We fit out plant rooms and transformer bays with water spray fire protection. We need a ready-made 3 in deluge valve riser with wet pilot actuation trim, a spray header and a water-driven alarm.

1. Volume is 1,200 sets a year, sold at a middle price.
2. Supply is 1.4 to 17.2 bar, water at 4 °C or more. Nothing may yield at 1.5 times the top pressure.
3. Site joins the set to the main at a plain pipe end, 88.9 mm outside. Main-line joints above that are grooved to AWWA C606. Trim threads are NPT to ASME B1.20.1.
4. The header feeds two open K 5.6 (metric K 80) nozzles. It may be 2.5 m long, and nothing may stand more than 2.1 m above the plain pipe end.
5. It must trip on heat, or by one person's hand with less than 150 N, without electricity. A light knock must not trip it, and tampering must show.
6. Once tripped it stays open until someone resets it, even if the hand control is put back. Resetting must not mean opening the valve.
7. An alarm must sound outside a wall up to 190 mm thick without electricity, and a contact must signal the panel. We must be able to test both without spraying. The alarm line must then lose its pressure by itself.
8. Both sides of the valve must drain, the inlet side through 1-1/4 in. A leaking seat must be visible.
9. Pilot and alarm lines apart, the trim must fit within 650 mm of width and 550 mm above the valve's inlet face.
10. The maker is a machine and pipe shop with sand casting. Its pipe taps end at 1 in and need holes of at least 19, 24.5 and 30.5 mm for 1/2, 3/4 and 1 in. Its lathe takes no pipe over 300 mm for threading or grooving.

The designer's answer:

**What the pressures ask**

Top pressure is 17.2 bar, so the test case is 25.8 bar. The low end matters as much: at 1.4 bar the valve must still open, lock open and drive the alarm.

Two K 80 nozzles pass 2 × 80 × √17.2 = 664 l/min. Through a 76 mm bore (4,536 mm²) that is 2.4 m/s, so 3 in pipe is ample.

**The choices that shape the set**

| Question | Option | Result |
|---|---|---|
| Main valve | Latched clapper | Latch and hinge together hold 4,536 mm² × 1.72 MPa = 7.8 kN. Resetting from outside needs a shaft through a pressure seal. Rejected. |
| | Diaphragm on a weir | One moving part, closed by refilling its chamber. Chosen. |
| Staying open | Rely on the open release | The chamber refills when the hand control is put back. Rejected. |
| | Shut-off valve worked by outlet pressure | It blocks the refill until the system is drained. Chosen. |
| Main drain | Tapped 1-1/4 in port | The shop's taps end at 1 in. Rejected. |
| | Bolted SAE flange | A 35 mm bore and four M10 holes. Chosen. |
| Long pipes | Grooves cut in the pipe | At 1,005 and 1,014 mm the pipes are too long for the lathe. Rejected. |
| | Short grooved ends, welded on | Each end is turned separately. Chosen. |

**A diaphragm held shut by the supply**

The diaphragm lies in a dish 136 mm across and 18 mm deep, over a 16 mm weir between inlet and outlet. Chamber pressure acts on the whole 14,500 mm². The supply reaches at most half of it from below. The net closing force is therefore at least 7,260 mm² × 1.72 MPa = 12.5 kN at full pressure, and 1.0 kN at 1.4 bar.

When the chamber empties, the diaphragm turns inside out into the cover and lifts 32 mm. A steel plate moulded into it keeps its middle flat on the weir and stops on four pads in the cover. A nylon ply carries the pressure where the rubber is unsupported, at an estimated 26 N/mm against 250 N/mm, still to be tested.

The cover's mouth is 150 mm across at the joint. At test pressure it is pushed off with 17,670 mm² × 2.58 MPa = 46 kN. Four M16 bolts at 110 Nm give about 110 / (0.2 × 0.016) = 34 kN each, 137 kN together.

**Emptying the chamber faster than it fills**

Chamber water is tapped below the control valve, so the chamber can be filled while that valve is shut. It passes a strainer, a spring check that keeps the chamber full through a supply dip, and a 3.2 mm restriction of 8 mm².

The narrowest point of the manual release is its 12.7 × 1 mm copper tube, with 90 mm², eleven times the restriction. With 1.4 bar at its own inlet an open pilot sprinkler passes 80 × √1.4 = 95 l/min, while the restriction passes at most 8 l/min. Friction in the pilot line and the sprinklers' height, 1.8 m above the pipe end, lower the 95; by how much must be worked out. The pilot sprinklers stand at supply pressure all the time, so they are rated 250 psi.

**Locking open**

Outlet pressure pushes a small diaphragm and poppet onto the restriction's 5 mm seat. The poppet's 19 mm head alone gives 284 mm² × 0.14 MPa = 40 N at 1.4 bar. Against it stand about 21 N of spring, an estimated 8 N of O-ring friction and 3 N of water at the seat. The margin is small and needs a test at low supply.

**One pull, but no accidents**

A door covers the release lever, and a 3 mm acrylic rod holds the door shut. The rod spans 22 mm and should snap at about 50 N. Its inner end sits tight in a blind hole and its outer end lies sunk, so it comes out only broken.

The lever then turns a ball valve through 90 degrees. Its grip is 63 mm up the arm. If the valve needs 5 Nm, a forward pull takes 5 / 0.063 = 79 N.

**An alarm driven by water**

Outlet water passes a swing check to a pressure switch and a 4 mm jet. The jet turns an impeller, whose shaft runs through the wall to a loose ring that strikes a 216 mm gong. A test valve feeds this line from the inlet side, and the swing check keeps the test water out of the header. A 2.4 mm vent is always open to the funnel.

**Drains that show a leak**

One angle valve, on the 1-1/4 in port, drains the inlet side. A second empties the outlet side into the same pipe ahead of the first, so both are opened to drain the system. Opened alone with the supply on, the second feeds the header past the main valve, so it must be piped in behind the first before release. A 1/4 in plug empties the pocket on the weir below the outlet port. An automatic drain stands open over the funnel, so seat leakage can be seen. Full flow carries its ball onto a seat, and a plunger pushes it off again.

**Pieces and how they are made**

| Pieces | Material | Process and what it asks |
|---|---|---|
| Valve body, cover | Ductile iron | Sand cast and machined: draft, stock on faces, chills at thick bosses |
| Main diaphragm | EPDM, nylon ply, stainless plate | Compression moulded: even 4 mm wall, round corners |
| Funnel | Cast iron | Sand cast, thread cut on the lathe: draft, even wall |
| Motor housing | Aluminium A356 | Gravity die cast: draft, bosses for threads |
| Shut-off valve, automatic drain, connectors, jet | Mainly brass | Turned from round or hexagon bar |
| Station box and door | ABS | Injection moulded, cross holes drilled |
| Impeller | Acetal | Injection moulded |
| Station lever, motor lid, flat plates, striker arm | Stainless, aluminium, mild steel | Laser cut; the lever's grip is then bent |
| Gong | Aluminium 5052 | Spun: large corner radius, flat centre |
| Funnel bracket, copper tubes | Steel, copper | Bent: radius of two diameters or more, straight ends on the tubes |
| Motor shaft, hinge pin, break rod, striker | Stainless, acrylic, phenolic | Sawn from stock bar and tube |
| Riser, header arms | Mild steel | Sawn, welded to turned ends, galvanised |
| Nipples and pipes of 90 to 300 mm | Mild steel | Sawn, threaded or grooved, galvanised |

The grooved ends have 8 mm walls and a 77.5 mm spigot that centres the pipe and backs the weld.

Couplings, control valve, hand valves, checks, strainers, gauges, pressure switch, sprinklers, nozzles, fittings and fasteners are bought. So are the other pipe lengths, ready threaded.

**Closing the threaded loops**

A loop of threaded pipe can't be closed by screwing alone, so the trim is split at unions into a front and a rear branch.

1. Lay the diaphragm in the body, bolt the cover crosswise, fit the sump plug and drain flange.
2. Build and leak-test the shut-off valve, automatic drain and water motor.
3. Stack supply pipe, control valve, deluge valve, riser, tee and header with couplings.
4. Screw in the port nipples with their union halves.
5. Build each branch, hang it and tighten its unions.
6. Add the main drain valve, automatic drain, gauges and switch. Build up the manual station on its nipple, then hang the funnel under the tubes.
7. Run the pilot and alarm lines, mount the motor and gong, then pressure test, set and trip.

**Check against the brief**

The changes named above and below, first to the holes of the tapped ports, are not yet in the model that follows, and hold up its release.

| Need | Verdict |
|---|---|
| 1. Volume, middle price | Processes suit 1,200 a year; not costed |
| 2. 1.4 to 17.2 bar | To be tested at both ends |
| 2. No yield at 25.8 bar | To be tested; bolted flanges are estimated at 210 MPa against 310, with higher local peaks that are still to be worked out. The control valve, checks, strainers, drain valves, gauge test valve and pressure switch are rated 20 bar, class 150 threaded fittings and unions about 20.7 and pilot sprinklers 17.2, so their proof pressures must be confirmed |
| 3. AWWA C606 grooves | Met: 84.9 mm diameter, 15.9 mm from the end; the 88.9 mm lower end is left plain |
| 3. ASME B1.20.1 threads | **Missed** in depth on the ports we tap |
| 4. Header, height | Met: 2,256 mm of 2,500 and about 1,850 mm of 2,100 |
| 5. Trip without electricity | Met in principle; trip to be tested |
| 5. Under 150 N, knocks, tampering | Forces to be tested; a broken rod shows use of the station. **Missed** outside it: the valve at the pilot line's end trips the set too, and no hand valve outside the station has a lock or seal; these must be added |
| 6. Stays open, closed reset | To be tested, first at 1.4 bar |
| 7. Wall of 190 mm | Met: 215 mm from motor hub to outer wall face |
| 7. Alarm, contact, test | Both provided, with a test valve; sounding to be tested |
| 7. Pressure loss | Met by the open vent |
| 8. Drains, visible leak | Met down to the ports: 1-1/4 in at the inlet, 3/4 in at the outlet, open drip to the funnel. About 0.5 l stays between the inlet's port and the control valve, and the outlet's last pocket needs its plug taken out. The buyer must be asked whether the half litre may stay; if not, the control valve must be one with a drain tapping just above its disc, as a lower port in the body would still leave water there |
| 9. Trim space | Met: 586 mm wide of 650, 488 mm high of 550 |
| 10. Taps and lathe | Met for the pressure ports as modelled, 1 in at most, and for pipes, 278 mm at most. The standard's smaller holes need new taps. The funnel's 1-1/4 in straight thread is beyond our pipe taps and needs another way of cutting: it must be screw-cut on the lathe |

The threads are the main weakness. The standard asks for holes of about 18.3, 23.4 and 29.4 mm, and the taps need 19, 24.5 and 30.5. Crests are short, so these ports need a setting sealant and a leak test each, until the shop gets other taps. Before release it must buy standard NPT taps from 1/4 to 1 in, and our port holes must shrink to suit them.

Three of the body's port bosses are thicker than the 12 mm barrel that feeds them, and the cover has two thick blocks. All five places get chills, and the first castings should be sectioned there. Some mouldings keep sharp inside corners, and the station box has steep mould shut-offs that may wear. The corners need radii and the shut-offs more draft before moulds are cut.

design.py (build123d, millimetres) builds the pieces and their assembly, and ends with product, the parts list, where each made piece names the folder of its shop programs. Its other words: bodies: what moves as one, the first standing still; joins: how the copies of a body hold; joints: a tree, each at 0 in the pose drawn; stops: copies that meet at the end of a range; couples: gears, screws, belts and cables; springs: their two ends; order: each copy with the way it comes from, and how far; show: about six seconds of the product at work; stands: false if it is held, hung or bolted down; mounted: what a wall, door or bench holds; slings: cloth or cord fast to two bodies; yearly: how many are made in a year; spec: the ratings, loads, sizes and flows of such a product. Part 1 of 3:

FILE: design.py
"""Deluge valve riser, 3 in (DN80), with wet pilot trim, header, pilot line and water motor alarm."""
import math
from collections import defaultdict, namedtuple
from contextlib import contextmanager

from build123d import *


X, Y, Z = Vector(1, 0, 0), Vector(0, 1, 0), Vector(0, 0, 1)
CUT, KEEP = Mode.SUBTRACT, Mode.INTERSECT

# Schedule 40 pipe with ASME B1.20.1 (NPT) threads: they taper 1:16, and are made up two to three turns past hand tight, with sealant.
# Ports are cut by taper taps to gauge depth, in the least core that these taps take, 0.7 to 1.1 over the standard's
Pipe = namedtuple("Pipe", "inch d wall pitch makeup core centre")  # centre: to the face of an ASME B16.3 fitting
NPT = {8: Pipe("1/4", 13.7, 2.2, 1.411, 10, 12, 21), 15: Pipe("1/2", 21.3, 2.8, 1.814, 12, 19, 28.5),
       20: Pipe("3/4", 26.7, 2.9, 1.814, 14, 24.5, 33), 25: Pipe("1", 33.4, 3.4, 2.209, 17, 30.5, 38),
       32: Pipe("1-1/4", 42.2, 3.6, 2.209, 17, 39.5, 43)}
CUT_HERE = range(90, 301)  # shorter nipples are stock parts, and longer pipes come ready-cut and threaded
STOCK_D = {15: 21.3, 20: 26.9, 25: 33.7}  # between its threads a pipe cut here is the next tube in stock
SPARE = 3  # thread beyond the makeup, and drilled hole beyond the thread
UNION = {15: (52, 27, 32, 37), 20: (58, 32, 38, 44)}  # length, flats of the ends, nut's thread, nut's flats
NUT_HALF = 8

# Riser and header: 3 in pipe with AWWA C606 grooves
MAIN_D, MAIN_WALL, GROOVE_D, GROOVE_FROM, GROOVE_TO = 88.9, 5.5, 84.9, 15.9, 23.8
SUPPLY_L, CONTROL_L, VALVE_L, RISER_L, TEE_C, HEADER_L = 204, 96, 324, 1005, 108, 1014
END_L, END_WALL, END_BEVEL, SPIGOT_D, SPIGOT_L = 50, 8, 4.5, 77.5, 8  # grooved ends of thicker tube
END_PLATE_D, END_PLATE_T = 84, 6
CONTROL_Z, INLET_Z = SUPPLY_L + CONTROL_L / 2, SUPPLY_L + CONTROL_L
VALVE_Z, OUTLET_Z = INLET_Z + VALVE_L / 2, INLET_Z + VALVE_L
HEADER_Z = OUTLET_Z + RISER_L + TEE_C
NOZZLE_X, OUTLET_C, OUTLET_HOLE = {"Left": 295, "Right": 878}, 68, 18
SADDLE_Z, SADDLE_C, SADDLE_HOLE = 92, 79.5, 38
BAND_D, POCKET_D, POCKET_HALF, LUG_X, LUG_T = 116, 104, 13, 70, 12

# Deluge valve; depths are forward of the riser's axis
FLANGE, FLANGE_T, FLANGE_R, FLANGE_HALF, BOLT_AT = 52, 20, 115, 104, 84
BARREL_D, BARREL_HALF, BORE_D, BOWL_D, BLEND = 100, 137, 76, 156, 5
CHAMBER_D, WINDOW_D, WALL = 140, 124, 9
DISH_D, DISH_DEEP, DISH_CORNER, DISH_RIM = 136, 18, 10, 6  # the seat is a dish with a flank of 45 degrees
WEIR_T, WEIR_ROOT, WEIR_FOOT, RIB_T, RIB_ROOT, WEB_T = 16, 20, 62, 8, 16, 12
SIDE_FACE, REAR_FACE, PORT_DEEP, ALARM_Z, DRAIN_Z = 58, 59, 28, 539, 388
SUMP_FACE, SUMP_DEPTH, SUMP_UP = 88, 15, 20  # a plug at the foot of the outlet side
DIAPHRAGM_T, SQUEEZED_T, PLY_W, PLY_T, PLATE_D, PLATE_T, PLATE_LIP, LIFT = 4, 3.5, 194, 1, 84, 6, 2, 32
# The main drain leaves by an SAE J518 code 61 flange, 1-1/4 in, as the shop's taps end at 1 in
DRAIN_BORE, DRAIN_FLANGE_H, DRAIN_HEAD, DRAIN_TAP, DRAIN_SEAL, DRAIN_CORD = 35, 38, 11, 20, 37.7, 3.53
DRAIN_SCREWS = [(i * 58.7 / 2, j * 30.2 / 2) for i in (-1, 1) for j in (-1, 1)]
COVER_T, DOME_R, DOME_H, DOME_WALL, BOSS_H, BOLT_HOLE, SPOT_D, WASHER_T = 15.5, 86.5, 37.5, 8, 49, 17.5, 32, 3
PAD_AT, PAD_D, COVER_RIM, CHAMBER_DEEP = 20, 16, 5, COVER_T - 1  # the diaphragm's stops, the round that it bends over, and the bore that it swells into
PADS = [(i * PAD_AT, j * PAD_AT) for i in (-1, 1) for j in (-1, 1)]
PAD_H = LIFT - DISH_DEEP + DIAPHRAGM_T + PLATE_T - SQUEEZED_T
COVER_PORT, LUG_AT, LUG_H, BLOCK_AT = BOSS_H - DOME_H + DOME_WALL + 2, 76, DOME_H - 4, FLANGE_R - 11
BOLTS = [(i * BOLT_AT, j * BOLT_AT) for i in (-1, 1) for j in (-1, 1)]

# Trim
FRONT, REAR = -147, 170
TEST_RUN, SENSE_RUN, SENSE_Z = 245, 232, 742.5  # the two slanted runs, elbow to elbow
GAUGE_PORT_Z = ALARM_Z - math.sqrt(TEST_RUN ** 2 - REAR ** 2)
SENSE_PORT_Z = SENSE_Z - math.sqrt(SENSE_RUN ** 2 - FRONT ** 2)
BODY_PORTS = [(15, -X, SIDE_FACE, GAUGE_PORT_Z), (15, X, SIDE_FACE, SENSE_PORT_Z), (20, Y, REAR_FACE, ALARM_Z)]
SUMP_PORT = Plane((-SUMP_FACE, -SUMP_DEPTH, SUMP_UP), z_dir=-X)
DRAIN_PAD = Plane((0, REAR_FACE, DRAIN_Z - VALVE_Z), X, Y)
GAUGE_D, GAUGE_C, POINTER = 95, 65, 20
CHECK_L, SWITCH_H = 36, 99
RESTRICTION, VENT = 3.2, 2.4
SEAT_D, POPPET_LIFT, SEAL_PROUD, STEM_SEAL, DISC_SEAL, CORD, WEEP_D, WEEP_Z = 5, 1.1, 0.3, 9.5, 8, 1.5, 2, 16.2
LEAD_L, LEAD_ANGLE, LEAD_ROUND = 1, 20, 0.2  # the ISO 3601-2 lead-in for the stem's O-ring, which goes in greased
CROSS_HOLE, SPRING_D, SPRING_WIRE, SPRING_L, SPRING_FREE = 4.5, 11.4, 1, 8.5, 15.5
MEMBRANE_D, MEMBRANE_T, BEAD_W, BEAD_H, MEMBRANE_PLY_D, MEMBRANE_PLY_T = 34.4, 1.5, 1.7, 3, 33, 0.4
BALL_D, BALL_REST, BALL_SEATED, DRIP_AT, DRIP_D, PLUNGE = 14, (-2, 58.35), 65.1, 77, 7, 6
FUNNEL_Z, FUNNEL_SHOULDER = 314, 65
FUNNEL = [(29.5, 0), (30, 12), (48.5, 58), (49, FUNNEL_SHOULDER), (54, FUNNEL_SHOULDER), (54.5, 73), (62, 75), (62.5, 89),
          (58, 89), (57.5, 80), (50, 78), (44, 60), (27, 20)]
FUNNEL_ROUNDS = [(1, 3), (5, 1.5), (9, 3), (10, 5), (11, 8)]
ROD_D, ROD_BEND, RING_R, RING_ANGLE, ROD_DROP, ROD_REACH, SET_SCREW_AT = 10, 20, 54.5, 290, 61.5, 102, 9
RING_TANGENT = math.sqrt(ROD_REACH ** 2 - RING_R ** 2)
# Bent stock: diameter, wall, then straights, (angle, radius) for a bend, and (angle,) for a turn about the stock
BRACKET = (ROD_D, 0, [ROD_DROP - ROD_BEND, (90, ROD_BEND), RING_TANGENT - ROD_BEND, (-90,), *[(RING_ANGLE / 2, RING_R)] * 2])
VENT_TUBE, VENT_TILT = (6.35, 0.8, [28, (75, 100), 174]), 17
DRAIN_TUBE = (12.7, 1, [192, (45, 26), 22])

# Manual station, about the centre of its ball valve
BOX_X, BOX_W, BOX_LOW, BOX_HIGH, BOX_FRONT, BOX_BACK, BOX_WALL, SLOT_W = 5.5, 80, -13, 72, -32, 27, 2.5, 33
PIN_D, PIN_HOLE, PIN_Y, EAR, DOOR_W, DOOR_GAP, DOOR_SIDE, DOOR_OPEN = 3, 3.3, BOX_FRONT + 4, 4, 87, 2, 22, 167
HINGE_Z, ROD_Z, DOOR_HOLE, ROD_HOLE, ROD_GRIP = BOX_LOW - 4.5, BOX_HIGH + 4.5, 2.95, 3.1, 2.9
EAR_T, BREAK_SPAN, LUG_W, LUG_HOLE = 3, 22, 4, 2  # the break rod spans from the door's side to a blind lug, and snaps at about 50 N
DOOR_RIGHT = BOX_X + DOOR_W / 2
LUG_FACE = DOOR_RIGHT - BOX_WALL - BREAK_SPAN
BREAK_L = BOX_WALL + BREAK_SPAN + LUG_HOLE - 0.5
EARS = [(BOX_X - BOX_W / 2 + 1.7, HINGE_Z), (BOX_X + BOX_W / 2 - 1.7, HINGE_Z), (LUG_FACE + BREAK_SPAN / 2, ROD_Z)]
NOTCH_W, NOTCH_BACK = 62, 13  # the fingers reach behind the grip through the roof
PAD_HOLES, NECK, STEM_D, STEM_FLATS = (0, 18), 22, 8, 5.5
LEVER_L, LEVER_W, LEVER_T, GRIP_W, GRIP_L, GRIP_FRONT = 72, 16, 3, 18, 55, 33.5

# Water motor alarm; z runs toward the wall from the plane of the ports, y down
MOTOR_R, MOTOR_FRONT, MOTOR_FLOOR, MOTOR_BACK, HUB_END, RACE_R, SCREW_R = 60.5, -24, 14, 22, 44, 49, 54.5
JET_X, JET_FACE, WASTE_X, WASTE_FACE, LID_T, GASKET_T, GASKET_SET = -38, 57, 23, 79, 3, 1.5, 1.25
IMPELLER_R, IMPELLER_H, BLADES, SHAFT_D, SHAFT_FLAT, SHAFT_L, FLAT_L, HUB_FLOOR, SHAFT_TAP = 44, 22, 12, 7.94, 7, 280, 8, 2.5, 10  # 5/16 in bar
GONG_R, GONG_T, GONG_DEEP, GONG_CORNER, GONG_PLATE_R, GONG_PLATE_T, GONG_DROP = 108, 2, 50, 16, 99, 3, 63
ARM_T, ARM_HUB, ARM_REACH, WEIGHT_D, WEIGHT_AT = 10, 22, 28, 29.5, 19  # the weight balances arm, pin and striker
STRIKER_D, STRIKER_HOLE, STRIKER_T, STRIKER_PIN, PIN_L, KEEPER_T = 28, 14, 9.5, 6, 12, 1.6  # a loose ring, which can't wedge
STRIKER_OFF, GRAZE = (STRIKER_HOLE - STRIKER_PIN) / 2, GONG_R - GONG_T - STRIKER_D / 2
FLUNG = ARM_REACH + STRIKER_OFF
STRIKE = 270 - math.degrees(math.acos((GRAZE ** 2 - GONG_DROP ** 2 - FLUNG ** 2) / (2 * GONG_DROP * FLUNG)))  # the rotor's angle at the blow
WALL_PLATE_D, WALL_PLATE_T, WALL_PLATE_AT = 103, 2, 221
MOTOR_PORTS, BUSH_D, LID_TAP = [(15, JET_X, JET_FACE, 52), (25, WASTE_X, WASTE_FACE, 62)], 10, 10
LID_HOLE, GASKET_BORE, GONG_HOLE = 5.5, 97, 6.6
LID_SCREWS = [(SCREW_R * math.sin(k * math.pi / 3), SCREW_R * math.cos(k * math.pi / 3)) for k in range(6)]

# Turned pieces: z of the first face; outside and inside as steps (diameter, to z, chamfer); threads (male, d, pitch, from, to)
Turned = namedtuple("Turned", "start outside inside threads flats", defaults=((), (), 0))
HEX = "hex"


def male(dn):
    return True, NPT[dn].d, NPT[dn].pitch, -NPT[dn].makeup, 1


def female(dn, face, way=-1):
    return False, NPT[dn].d, NPT[dn].pitch, face, face + way * (NPT[dn].makeup + SPARE)


SHUTOFF_BODY = Turned(-15, [(HEX, 15), (51, 30)], [(0, 2), (12, 14.7), (28, 18), (36, 20.3), (40.5, 23.3), (40, 30)], [(False, 40, 1.5, 30, 23.3)], 52)
SHUTOFF_COVER = Turned(23, [(40, 28, 1), (37.5, 30.5), (HEX, 40), (35, 50)], [(5, 32), (NPT[15].core, 35), (21.3, 50)],
                       [(True, 40, 1.5, 23, 28), female(15, 50)], 41)
SHUTOFF_DISC = Turned(19.3, [(30.8, 20.3), (38.3, 23)], [(28, 19.5), (2.5, 21.8), (11, 23)])  # seats on the body and traps the bead, while the cover turns on it
SHUTOFF_PASSAGES = [(-Y, -4.5, 29), (Y, 6.5, 23)]  # inlet and outlet: side, height, depth
POPPET = Turned(3.1, [(8.6, 10.5), (11.9, 11.7), (STEM_SEAL, 13.7), (11.9, 16), (19, 18)], [(7, 4.6), (0, 18)])
DRAIN_INLET = Turned(-12, [(21.3, 30, 1), (HEX, 40), (24.5, 45), (27, 52, 1)], [(10, 52)], [male(15), (True, 27, 1.5, 52, 45)], 36)
DRAIN_BODY = Turned(42, [(35, 68), (26, 90)], [(27, 54.5), (25.5, 57), (18, 70), (10, 84), (8.1, 90)], [(False, 27, 1.5, 42, 54.5)])
PLUNGER = Turned(72.4, [(4, 82), (9.7, 84), (8, 110), (4.6, 112), (6, 119, 0.5)], (), [(True, 6, 1, 119, 112)])
KNOB = Turned(96, [(10, 118), (15, 127, 2)], [(8.1, 110), (6, 121), (5, 123), (0, 127)], [(False, 6, 1, 110, 121)])
FUNNEL_CONNECTOR = Turned(-12, [(21.3, 4, 1), (HEX, 14), (16, 40)], [(0, 4), (ROD_D + 0.1, 40)], [male(15)], 27)
VENT_FITTING = Turned(-10, [(13.7, 3.5, 1), (HEX, 11), (10, 22)], [(6, 6), (VENT, 12), (6.4, 22)], [male(8)], 17)
TUBE_CONNECTOR = Turned(-12, [(21.3, 4, 1), (HEX, 14), (17, 28)], [(11, 15), (12.8, 28)], [male(15)], 24)
JET = Turned(-12, [(21.3, 4, 1), (HEX, 27)], [(4, 7), (NPT[20].core, 10), (26.7, 27)], [male(15), female(20, 27)], 32)
GONG_BOSS = Turned(-24, [(35, 0), (20, 14, 1)], [(26.7, -7), (NPT[20].core, -4), (BUSH_D, 14)], [female(20, -24, 1), (True, 20, 1.5, 14, 2.5)])
GONG_POST = Turned(0, [(16, 49)], [(6, 12), (5, 14), (0, 35), (5, 37), (6, 49)], [(False, 6, 1, 0, 12), (False, 6, 1, 49, 37)])

# Bought fittings: the ports at -z, +z and +x, each (size, centre to face)
PORTS = {f"Elbow DN{dn}": ((dn, NPT[dn].centre), None, (dn, NPT[dn].centre)) for dn in (8, 15, 20, 25)} | {
    "Tee DN15": ((15, 28.5),) * 3, "Tee DN20": ((20, 33),) * 3, "Tee DN15x8x15": ((15, 28.5), (8, 25), (15, 28.5)),
    "Tee DN20x15x20": ((20, 33), (15, 30), (20, 33)), "Tee DN20x20x15": ((20, 33), (20, 33), (15, 31)),
    "Tee DN20x8x20": ((20, 33), (8, 33), (20, 33)), "Tee DN32x20x32": ((32, 43), (20, 43), (32, 43)),
    "Socket": ((15, 16), (15, 16), None), "Pilot cap": ((15, 12), None, None), "Waste bend": ((25, 28), None, None),
    "Ball valve": ((15, 32.5), (15, 32.5), None), "Station valve": ((15, 32.5), (15, 32.5), None),
    "Strainer DN15": ((15, 36), (15, 36), None), "Strainer DN20": ((20, 52), (20, 52), None),
    "Swing check": ((20, 36), (20, 36), None), "Gauge valve": ((8, 27), (8, 27), (8, 20)),
    "System drain valve": ((20, 32), None, (20, 32)), "Main drain valve": ((32, 48), None, (32, 48))}
PORT_PLANES = (Plane.YX, Plane.XY, Plane.YZ)


# Features


def rod(d, low, high, on=Plane.XY, sides=0, mode=Mode.ADD, taper=0):
    """A round bar, or one with flats, along the normal of a plane."""
    with BuildSketch(on.offset(low)) as section:
        RegularPolygon(d / 2, sides, major_radius=False, rotation=0 if sides == 6 else 180 / sides) if sides else Circle(d / 2)
    extrude(section.sketch, high - low, taper=taper, mode=mode)


def spin(points, on=Plane.XY, rounds=(), mode=Mode.ADD):
    """A half section (r, z) revolved about the normal of a plane; rounds: (index of a corner, radius)."""
    with BuildSketch() as section:
        Polygon(*points, align=None)
        for k, radius in rounds:
            fillet(section.vertices().sort_by_distance(points[k])[0], radius)
    revolve(on * (Plane.XZ * section.sketch), Axis(on.origin, on.z_dir), mode=mode)


def at(x, y, z=0, on=Plane.XY):
    return on.shift_origin(on.from_local_coords((x, y, 0))).offset(z)


def outline(piece):
    """The outside of a turned piece as points (r, z), with its chamfers."""
    corners = piece.flats / math.cos(math.pi / 6)
    radii = [0, *((corners if step[0] == HEX else step[0]) / 2 for step in piece.outside), 0]
    points, z = [], piece.start
    for k, (d, end, *lead) in enumerate(piece.outside, 1):
        r = radii[k]
        for near, place, inward in ((radii[k - 1], z, 1), (radii[k + 1], end, -1)):
            c = (corners - piece.flats) / 2 if d == HEX else lead[0] if lead and near == 0 else 0
            points += [(r - c, place), (r, place + inward * c)][::inward] if c else [(r, place)]
        z = end
    return points


def make_turned(piece):
    with BuildPart() as part:
        spin([(0, piece.start), *outline(piece), (0, piece.outside[-1][1])])
        if piece.flats:
            rod(piece.flats, piece.start, piece.outside[-1][1], sides=6, mode=KEEP)
        z = piece.start
        for d, end in piece.inside:
            if d:
                rod(d, z, end, mode=CUT)
            z = end
    return part.part


def boss(dn, on, length, wall, flare=0):
    """A cast boss behind a port; its face is crowned for draft."""
    r = NPT[dn].d / 2
    spin([(0, 0.08 * r), (r + wall, -0.08 * wall), (r + wall + flare, -length), (0, -length)], on)


def tapped(dn, on, drilled=0):
    """An NPT port whose face is the plane, drilled deeper if it breaks through."""
    pipe = NPT[dn]
    rod(pipe.d, -pipe.makeup - SPARE, 2, on, mode=CUT)
    rod(pipe.core, -(drilled or pipe.makeup + 2 * SPARE), 0, on, mode=CUT)


def groove(end, on):
    spin([(GROOVE_D / 2, end - GROOVE_TO), (50, end - GROOVE_TO), (50, end - GROOVE_FROM), (GROOVE_D / 2, end - GROOVE_FROM)], on, mode=CUT)


def make_tube(d, bore, length):
    with BuildPart() as tube:
        rod(d, 0, length)
        if bore:
            rod(bore, 0, length, mode=CUT)
    return tube.part


def make_bent(stock):
    """Starts at the origin along z, and bends toward x."""
    d, wall, moves = stock
    here, edges = Plane.XY.location, []
    for move in moves:
        if not isinstance(move, tuple):
            edges.append(here * Edge.make_line((0, 0, 0), (0, 0, move)))
            here *= Pos(0, 0, move)
        elif len(move) == 1:
            here *= Rot(0, 0, move[0])
        else:
            half, whole = (Pos(move[1], 0, 0) * Rot(0, a, 0) * Pos(-move[1], 0, 0) for a in (move[0] / 2, move[0]))
            edges.append(here * Edge.make_three_point_arc((0, 0, 0), half.position, whole.position))
            here *= whole
    with BuildPart() as bent:
        with BuildSketch():
            Circle(d / 2)
            if wall:
                Circle(d / 2 - wall, mode=CUT)
        sweep(path=Wire(edges))
    return bent.part


# Pipes


def nipple_run(dn, length):
    return min(NPT[dn].makeup + SPARE, length / 2)


def make_nipple(dn, length):
    d, run = STOCK_D[dn] if length in CUT_HERE else NPT[dn].d, nipple_run(dn, length)
    with BuildPart() as pipe:
        rod(NPT[dn].d, 0, length)
        if d > NPT[dn].d:
            rod(d, run, length - run)
        rod(d - 2 * NPT[dn].wall, 0, length, mode=CUT)
    return pipe.part


def make_main_pipe(length):
    return make_tube(MAIN_D, MAIN_D - 2 * MAIN_WALL, length)


def make_supply_pipe():
    with BuildPart() as pipe:
        add(make_main_pipe(SUPPLY_L))
        groove(0, Plane.YX)
        rod(SADDLE_HOLE, 0, MAIN_D, Plane.YZ.shift_origin((0, 0, SUPPLY_L - SADDLE_Z)), mode=CUT)
    return pipe.part


def make_groove_end():
    """For the pipes that are too long for the lathe: its spigot centres the pipe and backs the weld, which fills the bevel"""
    r, bore, tip = MAIN_D / 2, MAIN_D / 2 - END_WALL, END_L + SPIGOT_L
    with BuildPart() as end:
        spin([(bore, 0), (r, 0), (r, END_L - END_BEVEL), (r - END_BEVEL, END_L), (SPIGOT_D / 2, END_L), (SPIGOT_D / 2, tip - 0.5), (SPIGOT_D / 2 - 0.5, tip), (bore, tip)])
        groove(0, Plane.YX)
    return end.part


def outlet_plane(side):
    return Plane.YZ.shift_origin((0, 0, NOZZLE_X[side] - TEE_C - END_L))


def make_header(side):
    with BuildPart() as pipe:
        add(make_main_pipe(HEADER_L - END_L))
        rod(OUTLET_HOLE, 0, MAIN_D, outlet_plane(side), mode=CUT)
    return pipe.part


def make_end_plate():
    """Closes the far end of the header"""
    return make_tube(END_PLATE_D, 0, END_PLATE_T)


# Deluge valve


def flange_outline():
    side, middle = FLANGE_HALF, FLANGE_HALF + 3
    with BuildSketch() as flange:
        Polygon((middle, 0), (side, side), (0, middle), (-side, side), (-middle, 0), (-side, -side), (0, -middle), (side, -side), align=None)
        fillet(flange.vertices().filter_by(lambda v: abs(v.X) > 1 and abs(v.Y) > 1), FLANGE_HALF - BOLT_AT)
        Circle(FLANGE_R)
    return flange.sketch

def port_plane(way, face, z):
    return Plane(way * face + Z * (z - VALVE_Z), z_dir=way)

def dish(h=0, on=Plane.XY, mode=Mode.ADD):
    """What lies within the seat's dish, or within a face h above it."""
    rim = DISH_D / 2 - h * math.tan(math.pi / 8)
    edge = rim + DISH_RIM
    spin([(0, h - DISH_DEEP), (rim - DISH_DEEP, h - DISH_DEEP), (rim, h), (edge, h), (edge, h + 0.5), (0, h + 0.5)], on, [(1, DISH_CORNER - h), (2, DISH_RIM + h)], mode)


def weir_flank(y):
    """How far the floor of inlet and outlet lies from the valve's middle."""
    return WEIR_T / 2 + (y + WEIR_ROOT) * (WEIR_FOOT - WEIR_T / 2) / (BORE_D / 2 + WEIR_ROOT)


def make_body_outside(stock=0):
    """The body's outer form; stock is left on the faces that are machined."""
    half, end_r, back, front = VALVE_L / 2 + stock, MAIN_D / 2 + stock, FLANGE_T - FLANGE, -FLANGE - stock
    with BuildPart() as body:
        barrel = [(0, half + stock), (end_r, half), (end_r, BARREL_HALF), (MAIN_D / 2 + 2.5, BARREL_HALF), (BARREL_D / 2, BARREL_HALF - 3)]
        spin(barrel + [(r, -z) for r, z in barrel[::-1]])
        spin([(0, -16), (BOWL_D / 2 - 30, -14.5), (BOWL_D / 2, -13), (BOWL_D / 2, 22), (BOWL_D / 2 + 12, 40), (0, 40)], Plane.XZ, [(2, 20), (3, 15)])
        fillet(body.edges(Select.NEW), BLEND)
        for dn, way, face, z in BODY_PORTS:
            boss(dn, port_plane(way, face, z), 30, 7, flare=1.5)
            fillet(body.edges(Select.NEW), BLEND)
        boss(8, SUMP_PORT, 26, 6, flare=1.5)
        with BuildPart(mode=CUT) as waist:  # it follows the weir, on both sides of a web
            with BuildSketch(Plane.YZ.offset(WEB_T / 2)):
                foot = weir_flank(BARREL_D / 2) - WALL
                Polygon((4 - WEIR_ROOT, 0), (BARREL_D / 2 + 4, -foot), (BARREL_D / 2 + 4, foot), align=None)
                fillet(vertices().sort_by(Axis.X)[0], WALL)
            extrude(amount=BOWL_D / 2 + 10, taper=-1.5)
            fillet(waist.faces().sort_by(Axis.X)[0].edges().sort_by(Axis.Y)[:-1], BLEND)
            mirror(about=Plane.YZ)
            rod(NPT[20].d + 2 * WALL, 0, REAR_FACE, at(ALARM_Z - VALVE_Z, 0, on=Plane.ZX), mode=CUT)  # it spares the alarm port's boss
        with BuildPart():  # the drain's pad, crowned for draft until it is faced
            with BuildSketch(DRAIN_PAD.offset(2 * stock)) as pad:
                Polygon((-42, -28), (0, -29.5), (42, -28), (42, 28), (0, 29.5), (-42, 28), align=None)
                fillet(pad.vertices().filter_by(lambda v: abs(v.X) > 1), 12)
            extrude(amount=-REAR_FACE + 22 - 2 * stock)
            with BuildSketch():
                Polygon((-45, 0), (45, 0), (45, REAR_FACE + stock), (0, REAR_FACE + 1.6 * stock), (-45, REAR_FACE + stock), align=None)
            extrude(amount=120, both=True, mode=KEEP)
        with BuildPart():
            extrude(Plane.XZ * flange_outline(), FLANGE + 2 * stock)
            with BuildSketch():  # the flange thickens toward the parting at x = 0
                Polygon((-120, front), (0, front - stock), (120, front), (120, back), (0, back + 3), (-120, back), align=None)
            extrude(amount=120, both=True, mode=KEEP)
        fillet(body.edges(Select.NEW).filter_by_position(Axis.Y, back - 2, 0), 2)
    return body.part


def make_body_core(stock=0):
    """Inlet and outlet rise to a window in the dish on each side of the weir; a rib across each window backs the diaphragm"""
    r, floor, face = BORE_D / 2, FLANGE - DISH_DEEP, FLANGE + 2 * stock
    with BuildPart() as core:
        rod(BORE_D, -VALVE_L / 2 - 5, VALVE_L / 2 + 5)
        spin([(0, face), (0, -7), (CHAMBER_D / 2, -7), (CHAMBER_D / 2, floor - 8), (WINDOW_D / 2, floor + 2), (WINDOW_D / 2, face)], Plane.XZ, [(2, 14), (3, 10)])
        with BuildSketch(Plane.YZ):
            side = [(-face, WEIR_T / 2), (-WEIR_ROOT, WEIR_T / 2), (r + 2, weir_flank(r + 2))]
            Polygon(*side, *((y, -z) for y, z in side[::-1]), align=None)
        extrude(amount=CHAMBER_D, both=True, mode=CUT)
        with BuildSketch(Plane.XY):
            SlotCenterPoint((0, -face), (0, -RIB_ROOT - RIB_T / 2), RIB_T)
        extrude(amount=CHAMBER_D / 2 + 2, both=True, mode=CUT)
        dish(stock, Plane.XZ.offset(FLANGE))
    return core.part


def make_valve_body():
    with BuildPart() as body:
        add(make_body_outside())
        add(make_body_core(), mode=CUT)
        for end in (Plane.XY, Plane.YX):  # AWWA C606 grooves
            groove(VALVE_L / 2, end)
        for x, z in BOLTS:
            rod(16, 0, FLANGE, at(x, z, on=Plane.XZ), mode=CUT)
        for dn, way, face, z in BODY_PORTS:
            tapped(dn, port_plane(way, face, z), PORT_DEEP)
        tapped(8, SUMP_PORT, PORT_DEEP)
        rod(DRAIN_BORE, -PORT_DEEP, 0, DRAIN_PAD, mode=CUT)
        for x, y in DRAIN_SCREWS:
            rod(10, -DRAIN_TAP, 0, at(x, y, on=DRAIN_PAD), mode=CUT)
            rod(8.5, -DRAIN_TAP - SPARE, 0, at(x, y, on=DRAIN_PAD), mode=CUT)
    return body.part


def dome(rim, low, high):
    with BuildSketch(Plane.XZ) as section:
        with BuildLine():
            Polyline((0, high), (0, 0), (rim, 0), (rim - 0.5, low))
            TangentArc((0, high), (rim - 0.5, low), tangent=(1, 0))
        make_face()
    return section.sketch


def make_cover_outside():
    with BuildPart() as cover:
        extrude(flange_outline(), COVER_T + 2, taper=1.5)
        revolve(dome(DOME_R + 0.5, COVER_T, DOME_H))
        fillet(cover.edges(Select.NEW).filter_by_position(Axis.Z, COVER_T, DOME_H), 4 * BLEND)
        for x, d, low, high, draft in ((0, 52, DOME_H - 8, BOSS_H, 10), *((side * LUG_AT, 39, COVER_T, LUG_H, 4) for side in (-1, 1))):
            rod(d, low, high, at(x, 0), taper=draft)
            fillet(cover.edges(Select.NEW), 3)
        fillet(cover.edges().group_by(Axis.Z)[-1], 2)
        for side in (-1, 1):
            with BuildSketch(at(0, side * BLOCK_AT)):
                RectangleRounded(67, 23, 3)
            extrude(amount=24, taper=1.5)
        with BuildSketch(Plane.XZ):  # the rib's section, then its slope
            Polygon((-6.5, 5), (6.5, 5), (4, BOSS_H - 2), (-4, BOSS_H - 2), align=None)
        rib = extrude(amount=DOME_R + 10, both=True, mode=Mode.PRIVATE)
        with BuildPart():
            add(rib)
            spin([(0, 0), (DOME_R + 10, 0), (DOME_R + 9, 23), (20, BOSS_H - 3), (0, BOSS_H - 3)], mode=KEEP)
    return cover.part


def make_cover_core(stock=0):
    with BuildPart() as core:
        revolve(dome(DISH_D / 2, CHAMBER_DEEP, DOME_H - DOME_WALL))
        for x, y in PADS:
            rod(PAD_D, PAD_H - stock, DOME_H, at(x, y), taper=-5, mode=CUT)
    return core.part


def make_valve_cover():
    with BuildPart() as cover:
        add(make_cover_outside())
        add(make_cover_core(), mode=CUT)
        for x, y in BOLTS:
            rod(BOLT_HOLE, 0, COVER_T, at(x, y), mode=CUT)
            rod(SPOT_D, COVER_T, DOME_H, at(x, y), mode=CUT)
        r = CHAMBER_D / 2
        spin([(0, -1), (r + 2 * COVER_RIM, -1), (r + 2 * COVER_RIM, 0), (r, 0), (r, CHAMBER_DEEP), (0, CHAMBER_DEEP)], rounds=[(3, COVER_RIM)], mode=CUT)
        tapped(15, Plane.XY.offset(BOSS_H), COVER_PORT)
    return cover.part


def make_diaphragm_ply():
    """Woven nylon, moulded in: it carries the pressure"""
    low = (DIAPHRAGM_T - PLY_T) / 2
    with BuildPart() as ply:
        with BuildSketch(Plane.XY.offset(low)):
            Rectangle(PLY_W, PLY_W)
        extrude(amount=PLY_T)
        dish(low)
        dish(low + PLY_T, mode=CUT)
        for x, y in BOLTS:
            rod(BOLT_HOLE, 0, DIAPHRAGM_T, at(x, y), mode=CUT)
    return ply.part


def make_diaphragm_plate():
    """Moulded in: it keeps the middle flat on the weir and its ribs"""
    return make_tube(PLATE_D, 0, PLATE_T)


def make_diaphragm():
    """The valve's one moving part: it lies in the dish and seals on the weir, or turns inside out into the cover."""
    floor = DIAPHRAGM_T - DISH_DEEP
    with BuildPart() as diaphragm:
        extrude(flange_outline(), DIAPHRAGM_T)
        dish()
        dish(DIAPHRAGM_T, mode=CUT)
        rod(PLATE_D + 2 * PLATE_LIP + 1, floor, floor + PLATE_T + PLATE_LIP, taper=3)
        rod(PLATE_D - 4 * PLATE_LIP, floor, 0, taper=-3, mode=CUT)
        add([Pos(0, 0, floor) * make_diaphragm_plate(), make_diaphragm_ply()], mode=CUT)
        for x, y in BOLTS:
            rod(BOLT_HOLE, 0, DIAPHRAGM_T, at(x, y), mode=CUT)
    return diaphragm.part


# Shut-off valve, automatic drain and funnel


def make_shutoff_body():
    face, (guide, top) = SHUTOFF_BODY.flats / 2, SHUTOFF_BODY.inside[1]
    r, mouth = guide / 2, guide / 2 + LEAD_L * math.tan(math.radians(LEAD_ANGLE))
    with BuildPart() as body:
        add(make_turned(SHUTOFF_BODY))
        spin([(0, top - 2 * LEAD_L), (r, top - 2 * LEAD_L), (r, top - LEAD_L), (mouth, top), (mouth + 1, top), (0, top + 1)], rounds=[(2, LEAD_ROUND), (3, LEAD_ROUND)], mode=CUT)
        for side, z, depth in SHUTOFF_PASSAGES:
            tapped(15, Plane(side * face, z_dir=side))
            rod(CROSS_HOLE, -depth, 0, Plane(side * face + Z * z, z_dir=side), mode=CUT)
        rod(RESTRICTION, SHUTOFF_PASSAGES[0][1], 5, mode=CUT)
        rod(SEAT_D, SHUTOFF_BODY.inside[0][1] - 1, 5, mode=CUT)
        rod(WEEP_D, 0, face, Plane(Z * WEEP_Z, z_dir=-X), mode=CUT)  # keeps the room under the diaphragm free of pressure
    return body.part


def make_shutoff_ply():
    """Woven nylon, moulded into the face away from the pressure"""
    return make_tube(MEMBRANE_PLY_D, 0, MEMBRANE_PLY_T)


def make_shutoff_diaphragm():
    r = MEMBRANE_D / 2
    with BuildPart() as diaphragm:
        spin([(0, 0), (r, 0), (r, BEAD_H), (r - BEAD_W, BEAD_H), (r - BEAD_W, MEMBRANE_T), (0, MEMBRANE_T)], rounds=[(2, 0.6), (3, 0.6)])
        add(make_shutoff_ply(), mode=CUT)
    return diaphragm.part


def make_poppet_seal():
    """Moulded into the poppet's tip, whose rim limits its squeeze"""
    d, top = POPPET.inside[0]
    with BuildPart() as seal:
        rod(d, POPPET.start - SEAL_PROUD, top)
    return seal.part


def make_shutoff_spring():
    return make_tube(SPRING_D, SPRING_D - 2 * SPRING_WIRE, SPRING_L)


def make_drain_body():
    with BuildPart() as body:
        add(make_turned(DRAIN_BODY))
        rod(DRIP_D, 0, 20, Plane(Z * DRIP_AT, z_dir=-X), mode=CUT)
    return body.part


def make_funnel_connector():
    with BuildPart() as connector:
        add(make_turned(FUNNEL_CONNECTOR))
        rod(5, 0, 20, Plane(Z * SET_SCREW_AT, z_dir=Y), mode=CUT)
    return connector.part


def make_funnel():
    with BuildPart() as funnel:
        spin([*FUNNEL, (NPT[32].d / 2, FUNNEL[-1][1]), (NPT[32].d / 2, 0)], rounds=FUNNEL_ROUNDS)  # a straight coupling thread for a 1-1/4 NPT pipe, as it holds no pressure
    return funnel.part


# Manual station


def tray(width, low, high, mouth, floor, inset=0, mode=Mode.ADD):
    """A drafted block from its mouth, in a plane across y, to its floor."""
    with BuildSketch(Plane.XZ.offset(-mouth)) as section:
        with Locations((BOX_X, (low + high) / 2)):
            RectangleRounded(width - 2 * inset, high - low - 2 * inset, 3.5 - inset)
    extrude(section.sketch, mouth - floor, taper=1, mode=mode)


def make_box_outside():
    with BuildPart() as box:
        tray(BOX_W, BOX_LOW, BOX_HIGH, BOX_FRONT, BOX_BACK)
        for x, z in EARS:  # for the hinge pin and the break rod
            tip, root = (z - EAR, BOX_LOW + 2) if z < 0 else (z + EAR, BOX_HIGH - 2)
            with BuildSketch(Plane.XZ.offset(-BOX_FRONT)):
                with Locations((x, (tip + root) / 2)):
                    Rectangle(EAR_T, abs(tip - root))
            extrude(amount=-2 * EAR, taper=1)
    return box.part


def make_box_room():
    with BuildPart() as room:
        tray(BOX_W, BOX_LOW, BOX_HIGH, BOX_FRONT, BOX_BACK - BOX_WALL, BOX_WALL)
        with BuildSketch(Plane.XY.offset(BOX_LOW - 1)):  # a slot for the valve
            Polygon((-SLOT_W / 2 - 1, BOX_FRONT), (SLOT_W / 2 + 1, BOX_FRONT), (SLOT_W / 2, 0), (-SLOT_W / 2, 0), align=None)
            Circle(SLOT_W / 2)
        extrude(amount=2 * BOX_WALL + 1)
        with BuildSketch(Plane.XY.offset(BOX_HIGH + 1)) as notch:
            Polygon((-NOTCH_W / 2, BOX_FRONT), (NOTCH_W / 2, BOX_FRONT), (NOTCH_W / 2 - 1, NOTCH_BACK), (1 - NOTCH_W / 2, NOTCH_BACK), align=None)
            fillet(notch.vertices().group_by(Axis.Y)[-1], 6)
        extrude(amount=-2 * BOX_WALL - 1)
        for z in PAD_HOLES:
            rod(5.5, -BOX_BACK, 0, at(0, z, on=Plane.XZ))
    return room.part


def pin_hole(d, z, start=-DOOR_W, end=DOOR_W):
    rod(d, start, end, at(PIN_Y, z, on=Plane.YZ), mode=CUT)


def make_station_box():
    with BuildPart() as box:
        add(make_box_outside())
        add(make_box_room(), mode=CUT)
        for z in (HINGE_Z, ROD_Z):
            pin_hole(PIN_HOLE, z)
    return box.part


def make_door_moulding():
    inside, low, high = BOX_FRONT - DOOR_GAP, HINGE_Z - 6, ROD_Z + EAR
    face, half = inside - BOX_WALL, DOOR_W / 2
    with BuildPart() as door:
        with BuildSketch(Plane.XZ.offset(-face)):
            with Locations((BOX_X, (low + high) / 2)):
                Rectangle(DOOR_W, high - low)
        extrude(amount=-DOOR_SIDE, taper=1)
        with BuildSketch(Plane.XY.offset(low - 1)):
            with Locations((BOX_X, 0)):
                Polygon((BOX_WALL + 0.5 - half, inside), (half - BOX_WALL - 0.5, inside), (half - BOX_WALL, 0), (BOX_WALL - half, 0), align=None)
        extrude(amount=high - low + 2, mode=CUT)
        with BuildSketch(Plane.XZ.offset(-inside)):  # the ribs that shut on the box's rim
            with Locations(*((BOX_X + side * (BOX_W - BOX_WALL) / 2, BOX_HIGH - 15) for side in (-1, 1))):
                Rectangle(1.5, 20)
        extrude(amount=-DOOR_GAP, taper=1)
        with BuildSketch(Plane.XZ.offset(-inside)):  # the break rod's lug
            with Locations((LUG_FACE - LUG_W / 2, ROD_Z)):
                Rectangle(LUG_W, 2 * EAR - 1)
        extrude(amount=inside - PIN_Y - EAR, taper=1)
    return door.part


def make_station_door():
    with BuildPart() as door:
        add(make_door_moulding())
        pin_hole(DOOR_HOLE, HINGE_Z)
        pin_hole(ROD_HOLE, ROD_Z, LUG_FACE)
        pin_hole(ROD_GRIP, ROD_Z, LUG_FACE - LUG_HOLE, LUG_FACE)  # tight and blind; the rod's other end lies sunk, so it comes out only broken
    return door.part


def stem_section(play=0):
    with BuildSketch() as section:
        Circle(STEM_D / 2 + play)
        Rectangle(STEM_D + 2, STEM_FLATS + 2 * play, mode=KEEP)
    return section.sketch


def lever_outline(reach):
    """The arm stands along x; its head reaches forward, along y."""
    with BuildSketch() as lever:
        Circle(LEVER_W / 2)
        Polygon((0, -LEVER_W / 2), (LEVER_L, -LEVER_W / 2), (LEVER_L, reach), (LEVER_L - GRIP_W, reach), (LEVER_L - GRIP_W, LEVER_W / 2), (0, LEVER_W / 2), align=None)
        fillet(lever.vertices().sort_by_distance((LEVER_L - GRIP_W, LEVER_W / 2, 0))[0], 8)
        fillet(lever.vertices().sort_by_distance((LEVER_L, -LEVER_W / 2, 0))[0], GRIP_W)
        add(stem_section(0.1), rotation=90, mode=CUT)
    return lever.sketch


def make_station_lever():
    """Its grip is bent across the front of the pipe, flat to the pull."""
    t, front = LEVER_T, GRIP_FRONT
    with BuildPart() as lever:
        extrude(lever_outline(front - 2 * t), t)
        with BuildSketch(Plane.YZ.offset(LEVER_L - GRIP_W)) as grip:
            corners = [(front - 3 * t, t), (front, t), (front, t - GRIP_L), (front - t, t - GRIP_L), (front - t, 0), (front - 3 * t, 0)]
            Polygon(*corners, align=None)
            for k, radius in ((1, 2 * t), (4, t)):
                fillet(grip.vertices().sort_by_distance(corners[k])[0], radius)
        extrude(amount=GRIP_W, dir=X)
        fillet(lever.edges().filter_by(Axis.Y).group_by(Axis.Z)[0], 5)
    return lever.part


# Water motor alarm


def motor_port(x, face):
    return Plane((x, face, 0), z_dir=Y)


def make_housing_outside(stock=0):
    with BuildPart() as housing:
        spin([(0, MOTOR_FRONT - stock), (MOTOR_R - 0.8, MOTOR_FRONT - stock), (MOTOR_R, 0), (RACE_R + 5, MOTOR_BACK), (19, MOTOR_BACK), (18, HUB_END), (0, HUB_END)], rounds=[(3, 5), (4, 4)])
        for dn, x, face, _ in MOTOR_PORTS:
            boss(dn, motor_port(x, face), face - 5, 4.5)
    return housing.part


def make_housing_room():
    with BuildPart() as room:
        spin([(0, MOTOR_FRONT - 3), (RACE_R + 0.1, MOTOR_FRONT - 3), (RACE_R - 1.5, MOTOR_FLOOR), (0, MOTOR_FLOOR)], rounds=[(2, 3)])
    return room.part


def make_motor_housing():
    with BuildPart() as housing:
        add(make_housing_outside())
        add(make_housing_room(), mode=CUT)
        for dn, x, face, depth in MOTOR_PORTS:
            tapped(dn, motor_port(x, face))
            r = NPT[dn].core / 2
            spin([(0, 0), (r, 0), (r, -depth), (0, -depth - 0.6 * r)], motor_port(x, face), mode=CUT)
        tapped(20, Plane.XY.offset(HUB_END))
        rod(BUSH_D, MOTOR_FLOOR, HUB_END, mode=CUT)
        for x, y in LID_SCREWS:
            rod(5, MOTOR_FRONT, MOTOR_FRONT + LID_TAP, at(x, y), mode=CUT)
            rod(4.2, MOTOR_FRONT, MOTOR_FRONT + LID_TAP + 2, at(x, y), mode=CUT)
    return housing.part


def make_motor_lid(t=LID_T, bore=0):
    with BuildPart() as lid:
        add(make_tube(2 * MOTOR_R, bore, t))
        for x, y in LID_SCREWS:
            rod(LID_HOLE, 0, t, at(x, y), mode=CUT)
    return lid.part


def make_motor_gasket():
    return make_motor_lid(GASKET_T, GASKET_BORE)


def shaft_section(tight=0):
    with BuildSketch() as section:
        Circle((SHAFT_D - tight) / 2)
        with Locations((0, SHAFT_FLAT - tight / 2)):
            Rectangle(SHAFT_D, SHAFT_D, mode=CUT)
    return section.sketch


def make_impeller():
    """Its back lies on z = 0, the blades stand toward -z"""
    with BuildPart() as impeller:
        rod(2 * IMPELLER_R, -2.5, 0)
        rod(14, -2.5, -FLAT_L - HUB_FLOOR, taper=1)
        with BuildSketch(Plane.XY.offset(-2.5)):
            with PolarLocations(IMPELLER_R - 11, BLADES):
                Rectangle(21, 2.4)
        extrude(amount=2.5 - IMPELLER_H, taper=1)
        extrude(shaft_section(0.08), -FLAT_L, mode=CUT)
        rod(4.4, -FLAT_L - HUB_FLOOR, 0, mode=CUT)
    return impeller.part

def make_motor_shaft():
    with BuildPart() as shaft:
        rod(SHAFT_D, FLAT_L, SHAFT_L - FLAT_L)
        for z in (0, SHAFT_L - FLAT_L):
            extrude(Pos(0, 0, z) * shaft_section(), FLAT_L)
        rod(4, 0, SHAFT_TAP, mode=CUT)
        rod(3.3, 0, SHAFT_TAP + 2, mode=CUT)
    return shaft.part


def make_gong_plate():
    with BuildPart() as plate:
        add(make_tube(2 * GONG_PLATE_R, GONG_HOLE, GONG_PLATE_T))
        rod(20.3, 0, GONG_PLATE_T, at(0, -GONG_DROP), mode=CUT)
    return plate.part


def make_gong():
    r, t = GONG_R, GONG_T
    with BuildPart() as gong:
        spin([(GONG_HOLE / 2, 0), (r - t, 0), (r - t, -GONG_DEEP), (r, -GONG_DEEP), (r, t), (GONG_HOLE / 2, t)], rounds=[(1, GONG_CORNER), (4, GONG_CORNER + t)])
    return gong.part


def arm_outline():
    with BuildSketch() as arm:
        Circle(ARM_HUB / 2)
        with Locations((ARM_REACH / 2, 0)):
            SlotCenterToCenter(ARM_REACH, 14)
        with Locations((-WEIGHT_AT, 0)):
            Circle(WEIGHT_D / 2)
    return arm.sketch


def make_striker_arm():
    with BuildPart() as arm:
        extrude(arm_outline(), ARM_T)
        rod(math.ceil(SHAFT_D), 0, ARM_T, mode=CUT)
        rod(5, 0, ARM_T, at(ARM_REACH, 0), mode=CUT)
        rod(5, 0, ARM_HUB, Plane(Z * ARM_T / 2, z_dir=Y), mode=CUT)
    return arm.part


def make_striker():
    return make_tube(STRIKER_D, STRIKER_HOLE, STRIKER_T)


def make_wall_plate():
    return make_tube(WALL_PLATE_D, STOCK_D[25] - 0.1, WALL_PLATE_T)


# Bought fittings and valves, to their outside sizes and passages


def ports(name):
    return [(NPT[port[0]], port[1], on) for port, on in zip(PORTS[name], PORT_PLANES) if port]


def band(d, face, on):
    r, wide = d / 2 + 4.7, 0.3 * d
    spin([(0, face - wide), (r, face - wide), (r, face), (0, face)], on, [(1, 1.2), (2, 1.2)])


def sockets(name, bore=0.75):
    for pipe, face, on in ports(name):
        rod(pipe.d, face - pipe.makeup - 1, face, on, mode=CUT)
        rod(bore * pipe.d, 0, face, on, mode=CUT)


def hex_ends(name):
    for pipe, face, on in ports(name):
        rod(pipe.d + 5.5, face - 0.5 * pipe.d, face, on, sides=6)
        rod(pipe.d + 4.5, 0, face, on)


def make_elbow(dn, angle=90, face=None):
    pipe, face = NPT[dn], face or NPT[dn].centre
    straight = pipe.makeup
    radius = (face - straight) / math.tan(math.radians(angle / 2))
    with BuildPart() as elbow:
        ends = (Plane.YX, Plane((0, 0, 0), z_dir=Z.rotate(Axis.Y, angle)))
        for on in ends:
            band(pipe.d, face, on)
        for d, mode in ((pipe.d + 5.5, Mode.ADD), (pipe.d, CUT)):
            add(Pos(0, 0, -face) * make_bent((d, 0, [straight, (angle, radius), straight])), mode=mode)
    return elbow.part


def make_tee(name):
    (a, low, _), (b, high, _), (c, out, side) = ports(name)
    with BuildPart() as tee:
        spin([(0, -low), (a.d / 2 + 2.8, -low), (a.d / 2 + 2.8, 0.3 * c.d), (b.d / 2 + 2.7, high - 0.3 * b.d), (0, high - 0.3 * b.d)])
        rod(c.d + 5, 0, out, side)
        for pipe, face, on in ports(name):
            band(pipe.d, face, on)
        rod(0.8 * a.d, -low, 0.3 * c.d, mode=CUT)
        sockets(name)
    return tee.part


def make_socket(name):
    pipe, face, _ = ports(name)[0]
    with BuildPart() as socket:
        spin([(0, -face), (pipe.d / 2 + 2.8, -face), (pipe.d / 2 + 2.8, 10), (0, 10)], rounds=[(2, 4)] * (name == "Pilot cap"))
        for pipe, face, on in ports(name):
            band(pipe.d, face, on)
        sockets(name)
    return socket.part


def make_plug():
    with BuildPart() as plug:
        rod(NPT[8].d, -NPT[8].makeup, 2)
        rod(9.5, 2, 9, sides=4)
    return plug.part


def make_union_end(dn, head):
    """The joint's face lies on z = 0."""
    (length, flats, thread, _), pipe = UNION[dn], NPT[dn]
    with BuildPart() as end:
        rod(flats, 0, length / 2, sides=8)
        rod(thread, 0, NUT_HALF + 1) if head else rod(thread - 0.5, 0, NUT_HALF / 2)
        rod(pipe.d, length / 2 - pipe.makeup - 1, length / 2, mode=CUT)
        rod(0.75 * pipe.d, 0, length / 2, mode=CUT)
    return end.part


def make_union_nut(dn):
    _, flats, thread, across = UNION[dn]
    with BuildPart() as nut:
        rod(across, -NUT_HALF, NUT_HALF, sides=8)
        rod(thread, -NUT_HALF / 2, NUT_HALF, mode=CUT)
        rod(1.1 * flats, -NUT_HALF, 0, mode=CUT)
    return nut.part


def make_strainer(name):
    pipe, face, _ = ports(name)[0]
    leg, k = Plane((0, 0, -0.35 * face), x_dir=Y, z_dir=X + Z), face / 36
    with BuildPart() as strainer:
        hex_ends(name)
        rod(26 * k, 8 * k, 44 * k, leg)
        rod(22 * k, 44 * k, 51 * k, leg, sides=6)
        if name.endswith("15"):
            rod(10, 51, 60, leg, sides=4)
        sockets(name)
    return strainer.part


def make_spring_check():
    pipe = NPT[15]
    with BuildPart() as check:
        rod(pipe.d, -pipe.makeup, CHECK_L + pipe.makeup)
        rod(24, 5, 14, sides=6)
        rod(23, 14, 22)
        rod(24, 22, CHECK_L - 5, sides=6)
        rod(12, -pipe.makeup, CHECK_L + pipe.makeup, mode=CUT)
    return check.part


def make_swing_check():
    with BuildPart() as check:
        hex_ends("Swing check")
        Sphere(21)
        rod(34, 0, 28, Plane.YZ)
        rod(22, 28, 37, Plane.YZ, sides=6)
        sockets("Swing check")
    return check.part


def make_ball_valve(name):
    with BuildPart() as body:
        hex_ends(name)
        spin([(0, -17), (12, -17), (15.5, -13), (15.5, 13), (12, 17), (0, 17)])
        rod(14, 0, NECK, Plane.YZ)
        if name == "Station valve":  # the pad that carries the box, as one block
            with Locations((0, 10, sum(PAD_HOLES) / 2)):
                Box(14, BOX_BACK - BOX_WALL - 10, 30, align=(Align.CENTER, Align.MIN, Align.CENTER))
            for z in PAD_HOLES:
                rod(5, -BOX_BACK, -14, at(0, z, on=Plane.XZ), mode=CUT)
        sockets(name, 0.66)
        Sphere(11.1, mode=CUT)
        rod(10.2, 0, NECK, Plane.YZ, mode=CUT)
    return body.part


def make_ball():
    with BuildPart() as ball:
        Sphere(11)
        rod(10, 0, NECK + 1, Plane.YZ)
        extrude(Plane.ZY.offset(-NECK - 1) * stem_section(), -LEVER_T - 6)
        rod(14, -12, 12, mode=CUT)
    return ball.part


def make_ball_lever():
    with BuildPart() as lever:
        add(make_ball())
        with BuildSketch(Plane.XZ):
            Polygon((NECK + 1, 9), (NECK + 4, 9), (NECK + 4, -12), (50, -40), (50, -44), (47, -44), (47, -41), (NECK + 1, -13), align=None)
        extrude(amount=8, both=True)
        with BuildSketch(Plane.YZ.offset(45.5)):  # the plastic grip
            with Locations((0, -70)):
                Rectangle(21, 56)
            fillet(vertices().group_by(Axis.Y)[0], 10)
        extrude(amount=6)
        rod(13, NECK + 4, NECK + 10, Plane.YZ, sides=6)
    return lever.part


def handwheel(d, low, high, lobes, spokes, on=Plane.XY):
    with BuildSketch(on.offset(low)) as rim:
        Circle(0.47 * d)
        with PolarLocations(0.39 * d, lobes):
            Circle(0.11 * d)
        Circle(0.34 * d, mode=CUT)
    extrude(rim.sketch, high - low)
    with BuildSketch(on.offset(low + 0.3 * (high - low))) as web:
        with PolarLocations(0.19 * d, spokes):
            Rectangle(0.38 * d, 0.1 * d)
    extrude(web.sketch, 0.4 * (high - low))
    rod(0.24 * d, low, high, on)


def make_angle_valve(name):
    pipe = ports(name)[0][0]
    k = pipe.d / NPT[20].d
    with BuildPart() as body:
        hex_ends(name)
        spin([(k * r, k * z) for r, z in ((0, -17), (17, -17), (22, -4), (21, 10), (17, 19), (0, 19))], rounds=[(2, 25 * k), (3, 15 * k)])
        rod(29 * k, 19 * k, 31 * k, sides=6)
        rod(18 * k, 31 * k, 50 * k, sides=6)
        sockets(name, 0.6)
        rod(28 * k, -11 * k, 15 * k, mode=CUT)
        rod(round(9 * k), 0, 50 * k, mode=CUT)
    return body.part


def make_angle_stem(name):
    k = ports(name)[0][0].d / NPT[20].d
    with BuildPart() as stem:
        rod(22 * k, -11 * k, -6 * k)
        rod(round(9 * k), -6 * k, 80 * k)
        handwheel(66 * k, 65 * k, 78 * k, 8, 6)
    return stem.part


def make_gauge_valve():
    with BuildPart() as body:
        hex_ends("Gauge valve")
        Sphere(11.5)
        rod(15, 0, 23, Plane.ZX, sides=6)
        sockets("Gauge valve", 0.5)
        rod(6, 0, 23, Plane.ZX, mode=CUT)
    return body.part


def make_gauge_stem():
    with BuildPart() as stem:
        rod(6, 5, 38, Plane.ZX)
        handwheel(52, 29, 36, 8, 6, Plane.ZX)
    return stem.part


DIAL = Plane((0, -9, GAUGE_C), X, -Y)


def make_gauge():
    r = GAUGE_D / 2
    with BuildPart() as gauge:
        spin([(0, -22), (r - 2, -22), (r - 2, -6), (r, -6), (r, 5), (r - 4, 5), (r - 4, 0), (0, 0)], DIAL, [(1, 3), (4, 2)])
        rod(14, 3, GAUGE_C - r + 5, sides=4)
        rod(NPT[8].d, -NPT[8].makeup, 3)
        rod(4, -NPT[8].makeup, 8, mode=CUT)
    return gauge.part


def make_dial():
    with BuildPart() as dial:
        rod(GAUGE_D - 8, 0, 1, DIAL)
        with BuildSketch(DIAL.offset(0.5)):
            with PolarLocations(37, 31, -45, 270, endpoint=True):
                Rectangle(6, 0.8)
        extrude(amount=0.5, mode=CUT)
        rod(2.5, 1, 4, at(-20, -26, on=DIAL))  # the pointer's stop
        rod(2.1, 0, 1, DIAL, mode=CUT)
    return dial.part


def make_pointer():
    with BuildPart() as pointer:
        with BuildSketch(DIAL.offset(2)):
            Circle(4)
            with Locations(Rot(0, 0, POINTER)):
                Polygon((-2, -20), (2, -20), (0.8, 36), (-0.8, 36), align=None)
        extrude(amount=1)
        rod(2, 0, 2, DIAL)
    return pointer.part


def make_switch():
    with BuildPart() as switch:
        rod(NPT[15].d, -NPT[15].makeup, 4)
        rod(27, 4, 15, sides=6)
        for wide, deep, low, high, taper in ((110, 88, 15, 30, 0), (106, 84, 30, SWITCH_H, 4)):
            with BuildSketch(Plane.XY.offset(low)):
                RectangleRounded(wide, deep, 8)
            extrude(amount=high - low, taper=taper)
        rod(6, -NPT[15].makeup, 10, mode=CUT)
    return switch.part


def make_sprinkler(deflector, height):
    with BuildPart() as frame:
        rod(NPT[15].d, -NPT[15].makeup, 2)
        rod(24, 2, 8, sides=6)
        with BuildSketch(Plane.XZ):
            with Locations((0, height / 2)):
                RectangleRounded(31, height - 6, 9)
                RectangleRounded(22, height - 15, 6, mode=CUT)
        extrude(amount=3, both=True)
        rod(8, height - 9, height + 2)
        with BuildSketch(Plane.XY.offset(height - 2)):
            Circle(deflector / 2)
            with PolarLocations(deflector / 2, 12):
                Rectangle(10, 2, mode=CUT)
        extrude(amount=2)
        rod(11, -NPT[15].makeup, 8, mode=CUT)
    return frame.part


def make_bulb():
    with BuildPart() as bulb:
        spin([(0, 6), (5.5, 6), (5.5, 9), (2.5, 10), (2.5, 31), (0, 31)])
    return bulb.part


def make_weld_outlet():
    with BuildPart() as outlet:
        spin([(0, 30), (25, 30), (18, OUTLET_C), (0, OUTLET_C)])
        rod(MAIN_D, -30, 30, Plane.YZ, mode=CUT)
        rod(NPT[15].d, 0, OUTLET_C, mode=CUT)
    return outlet.part
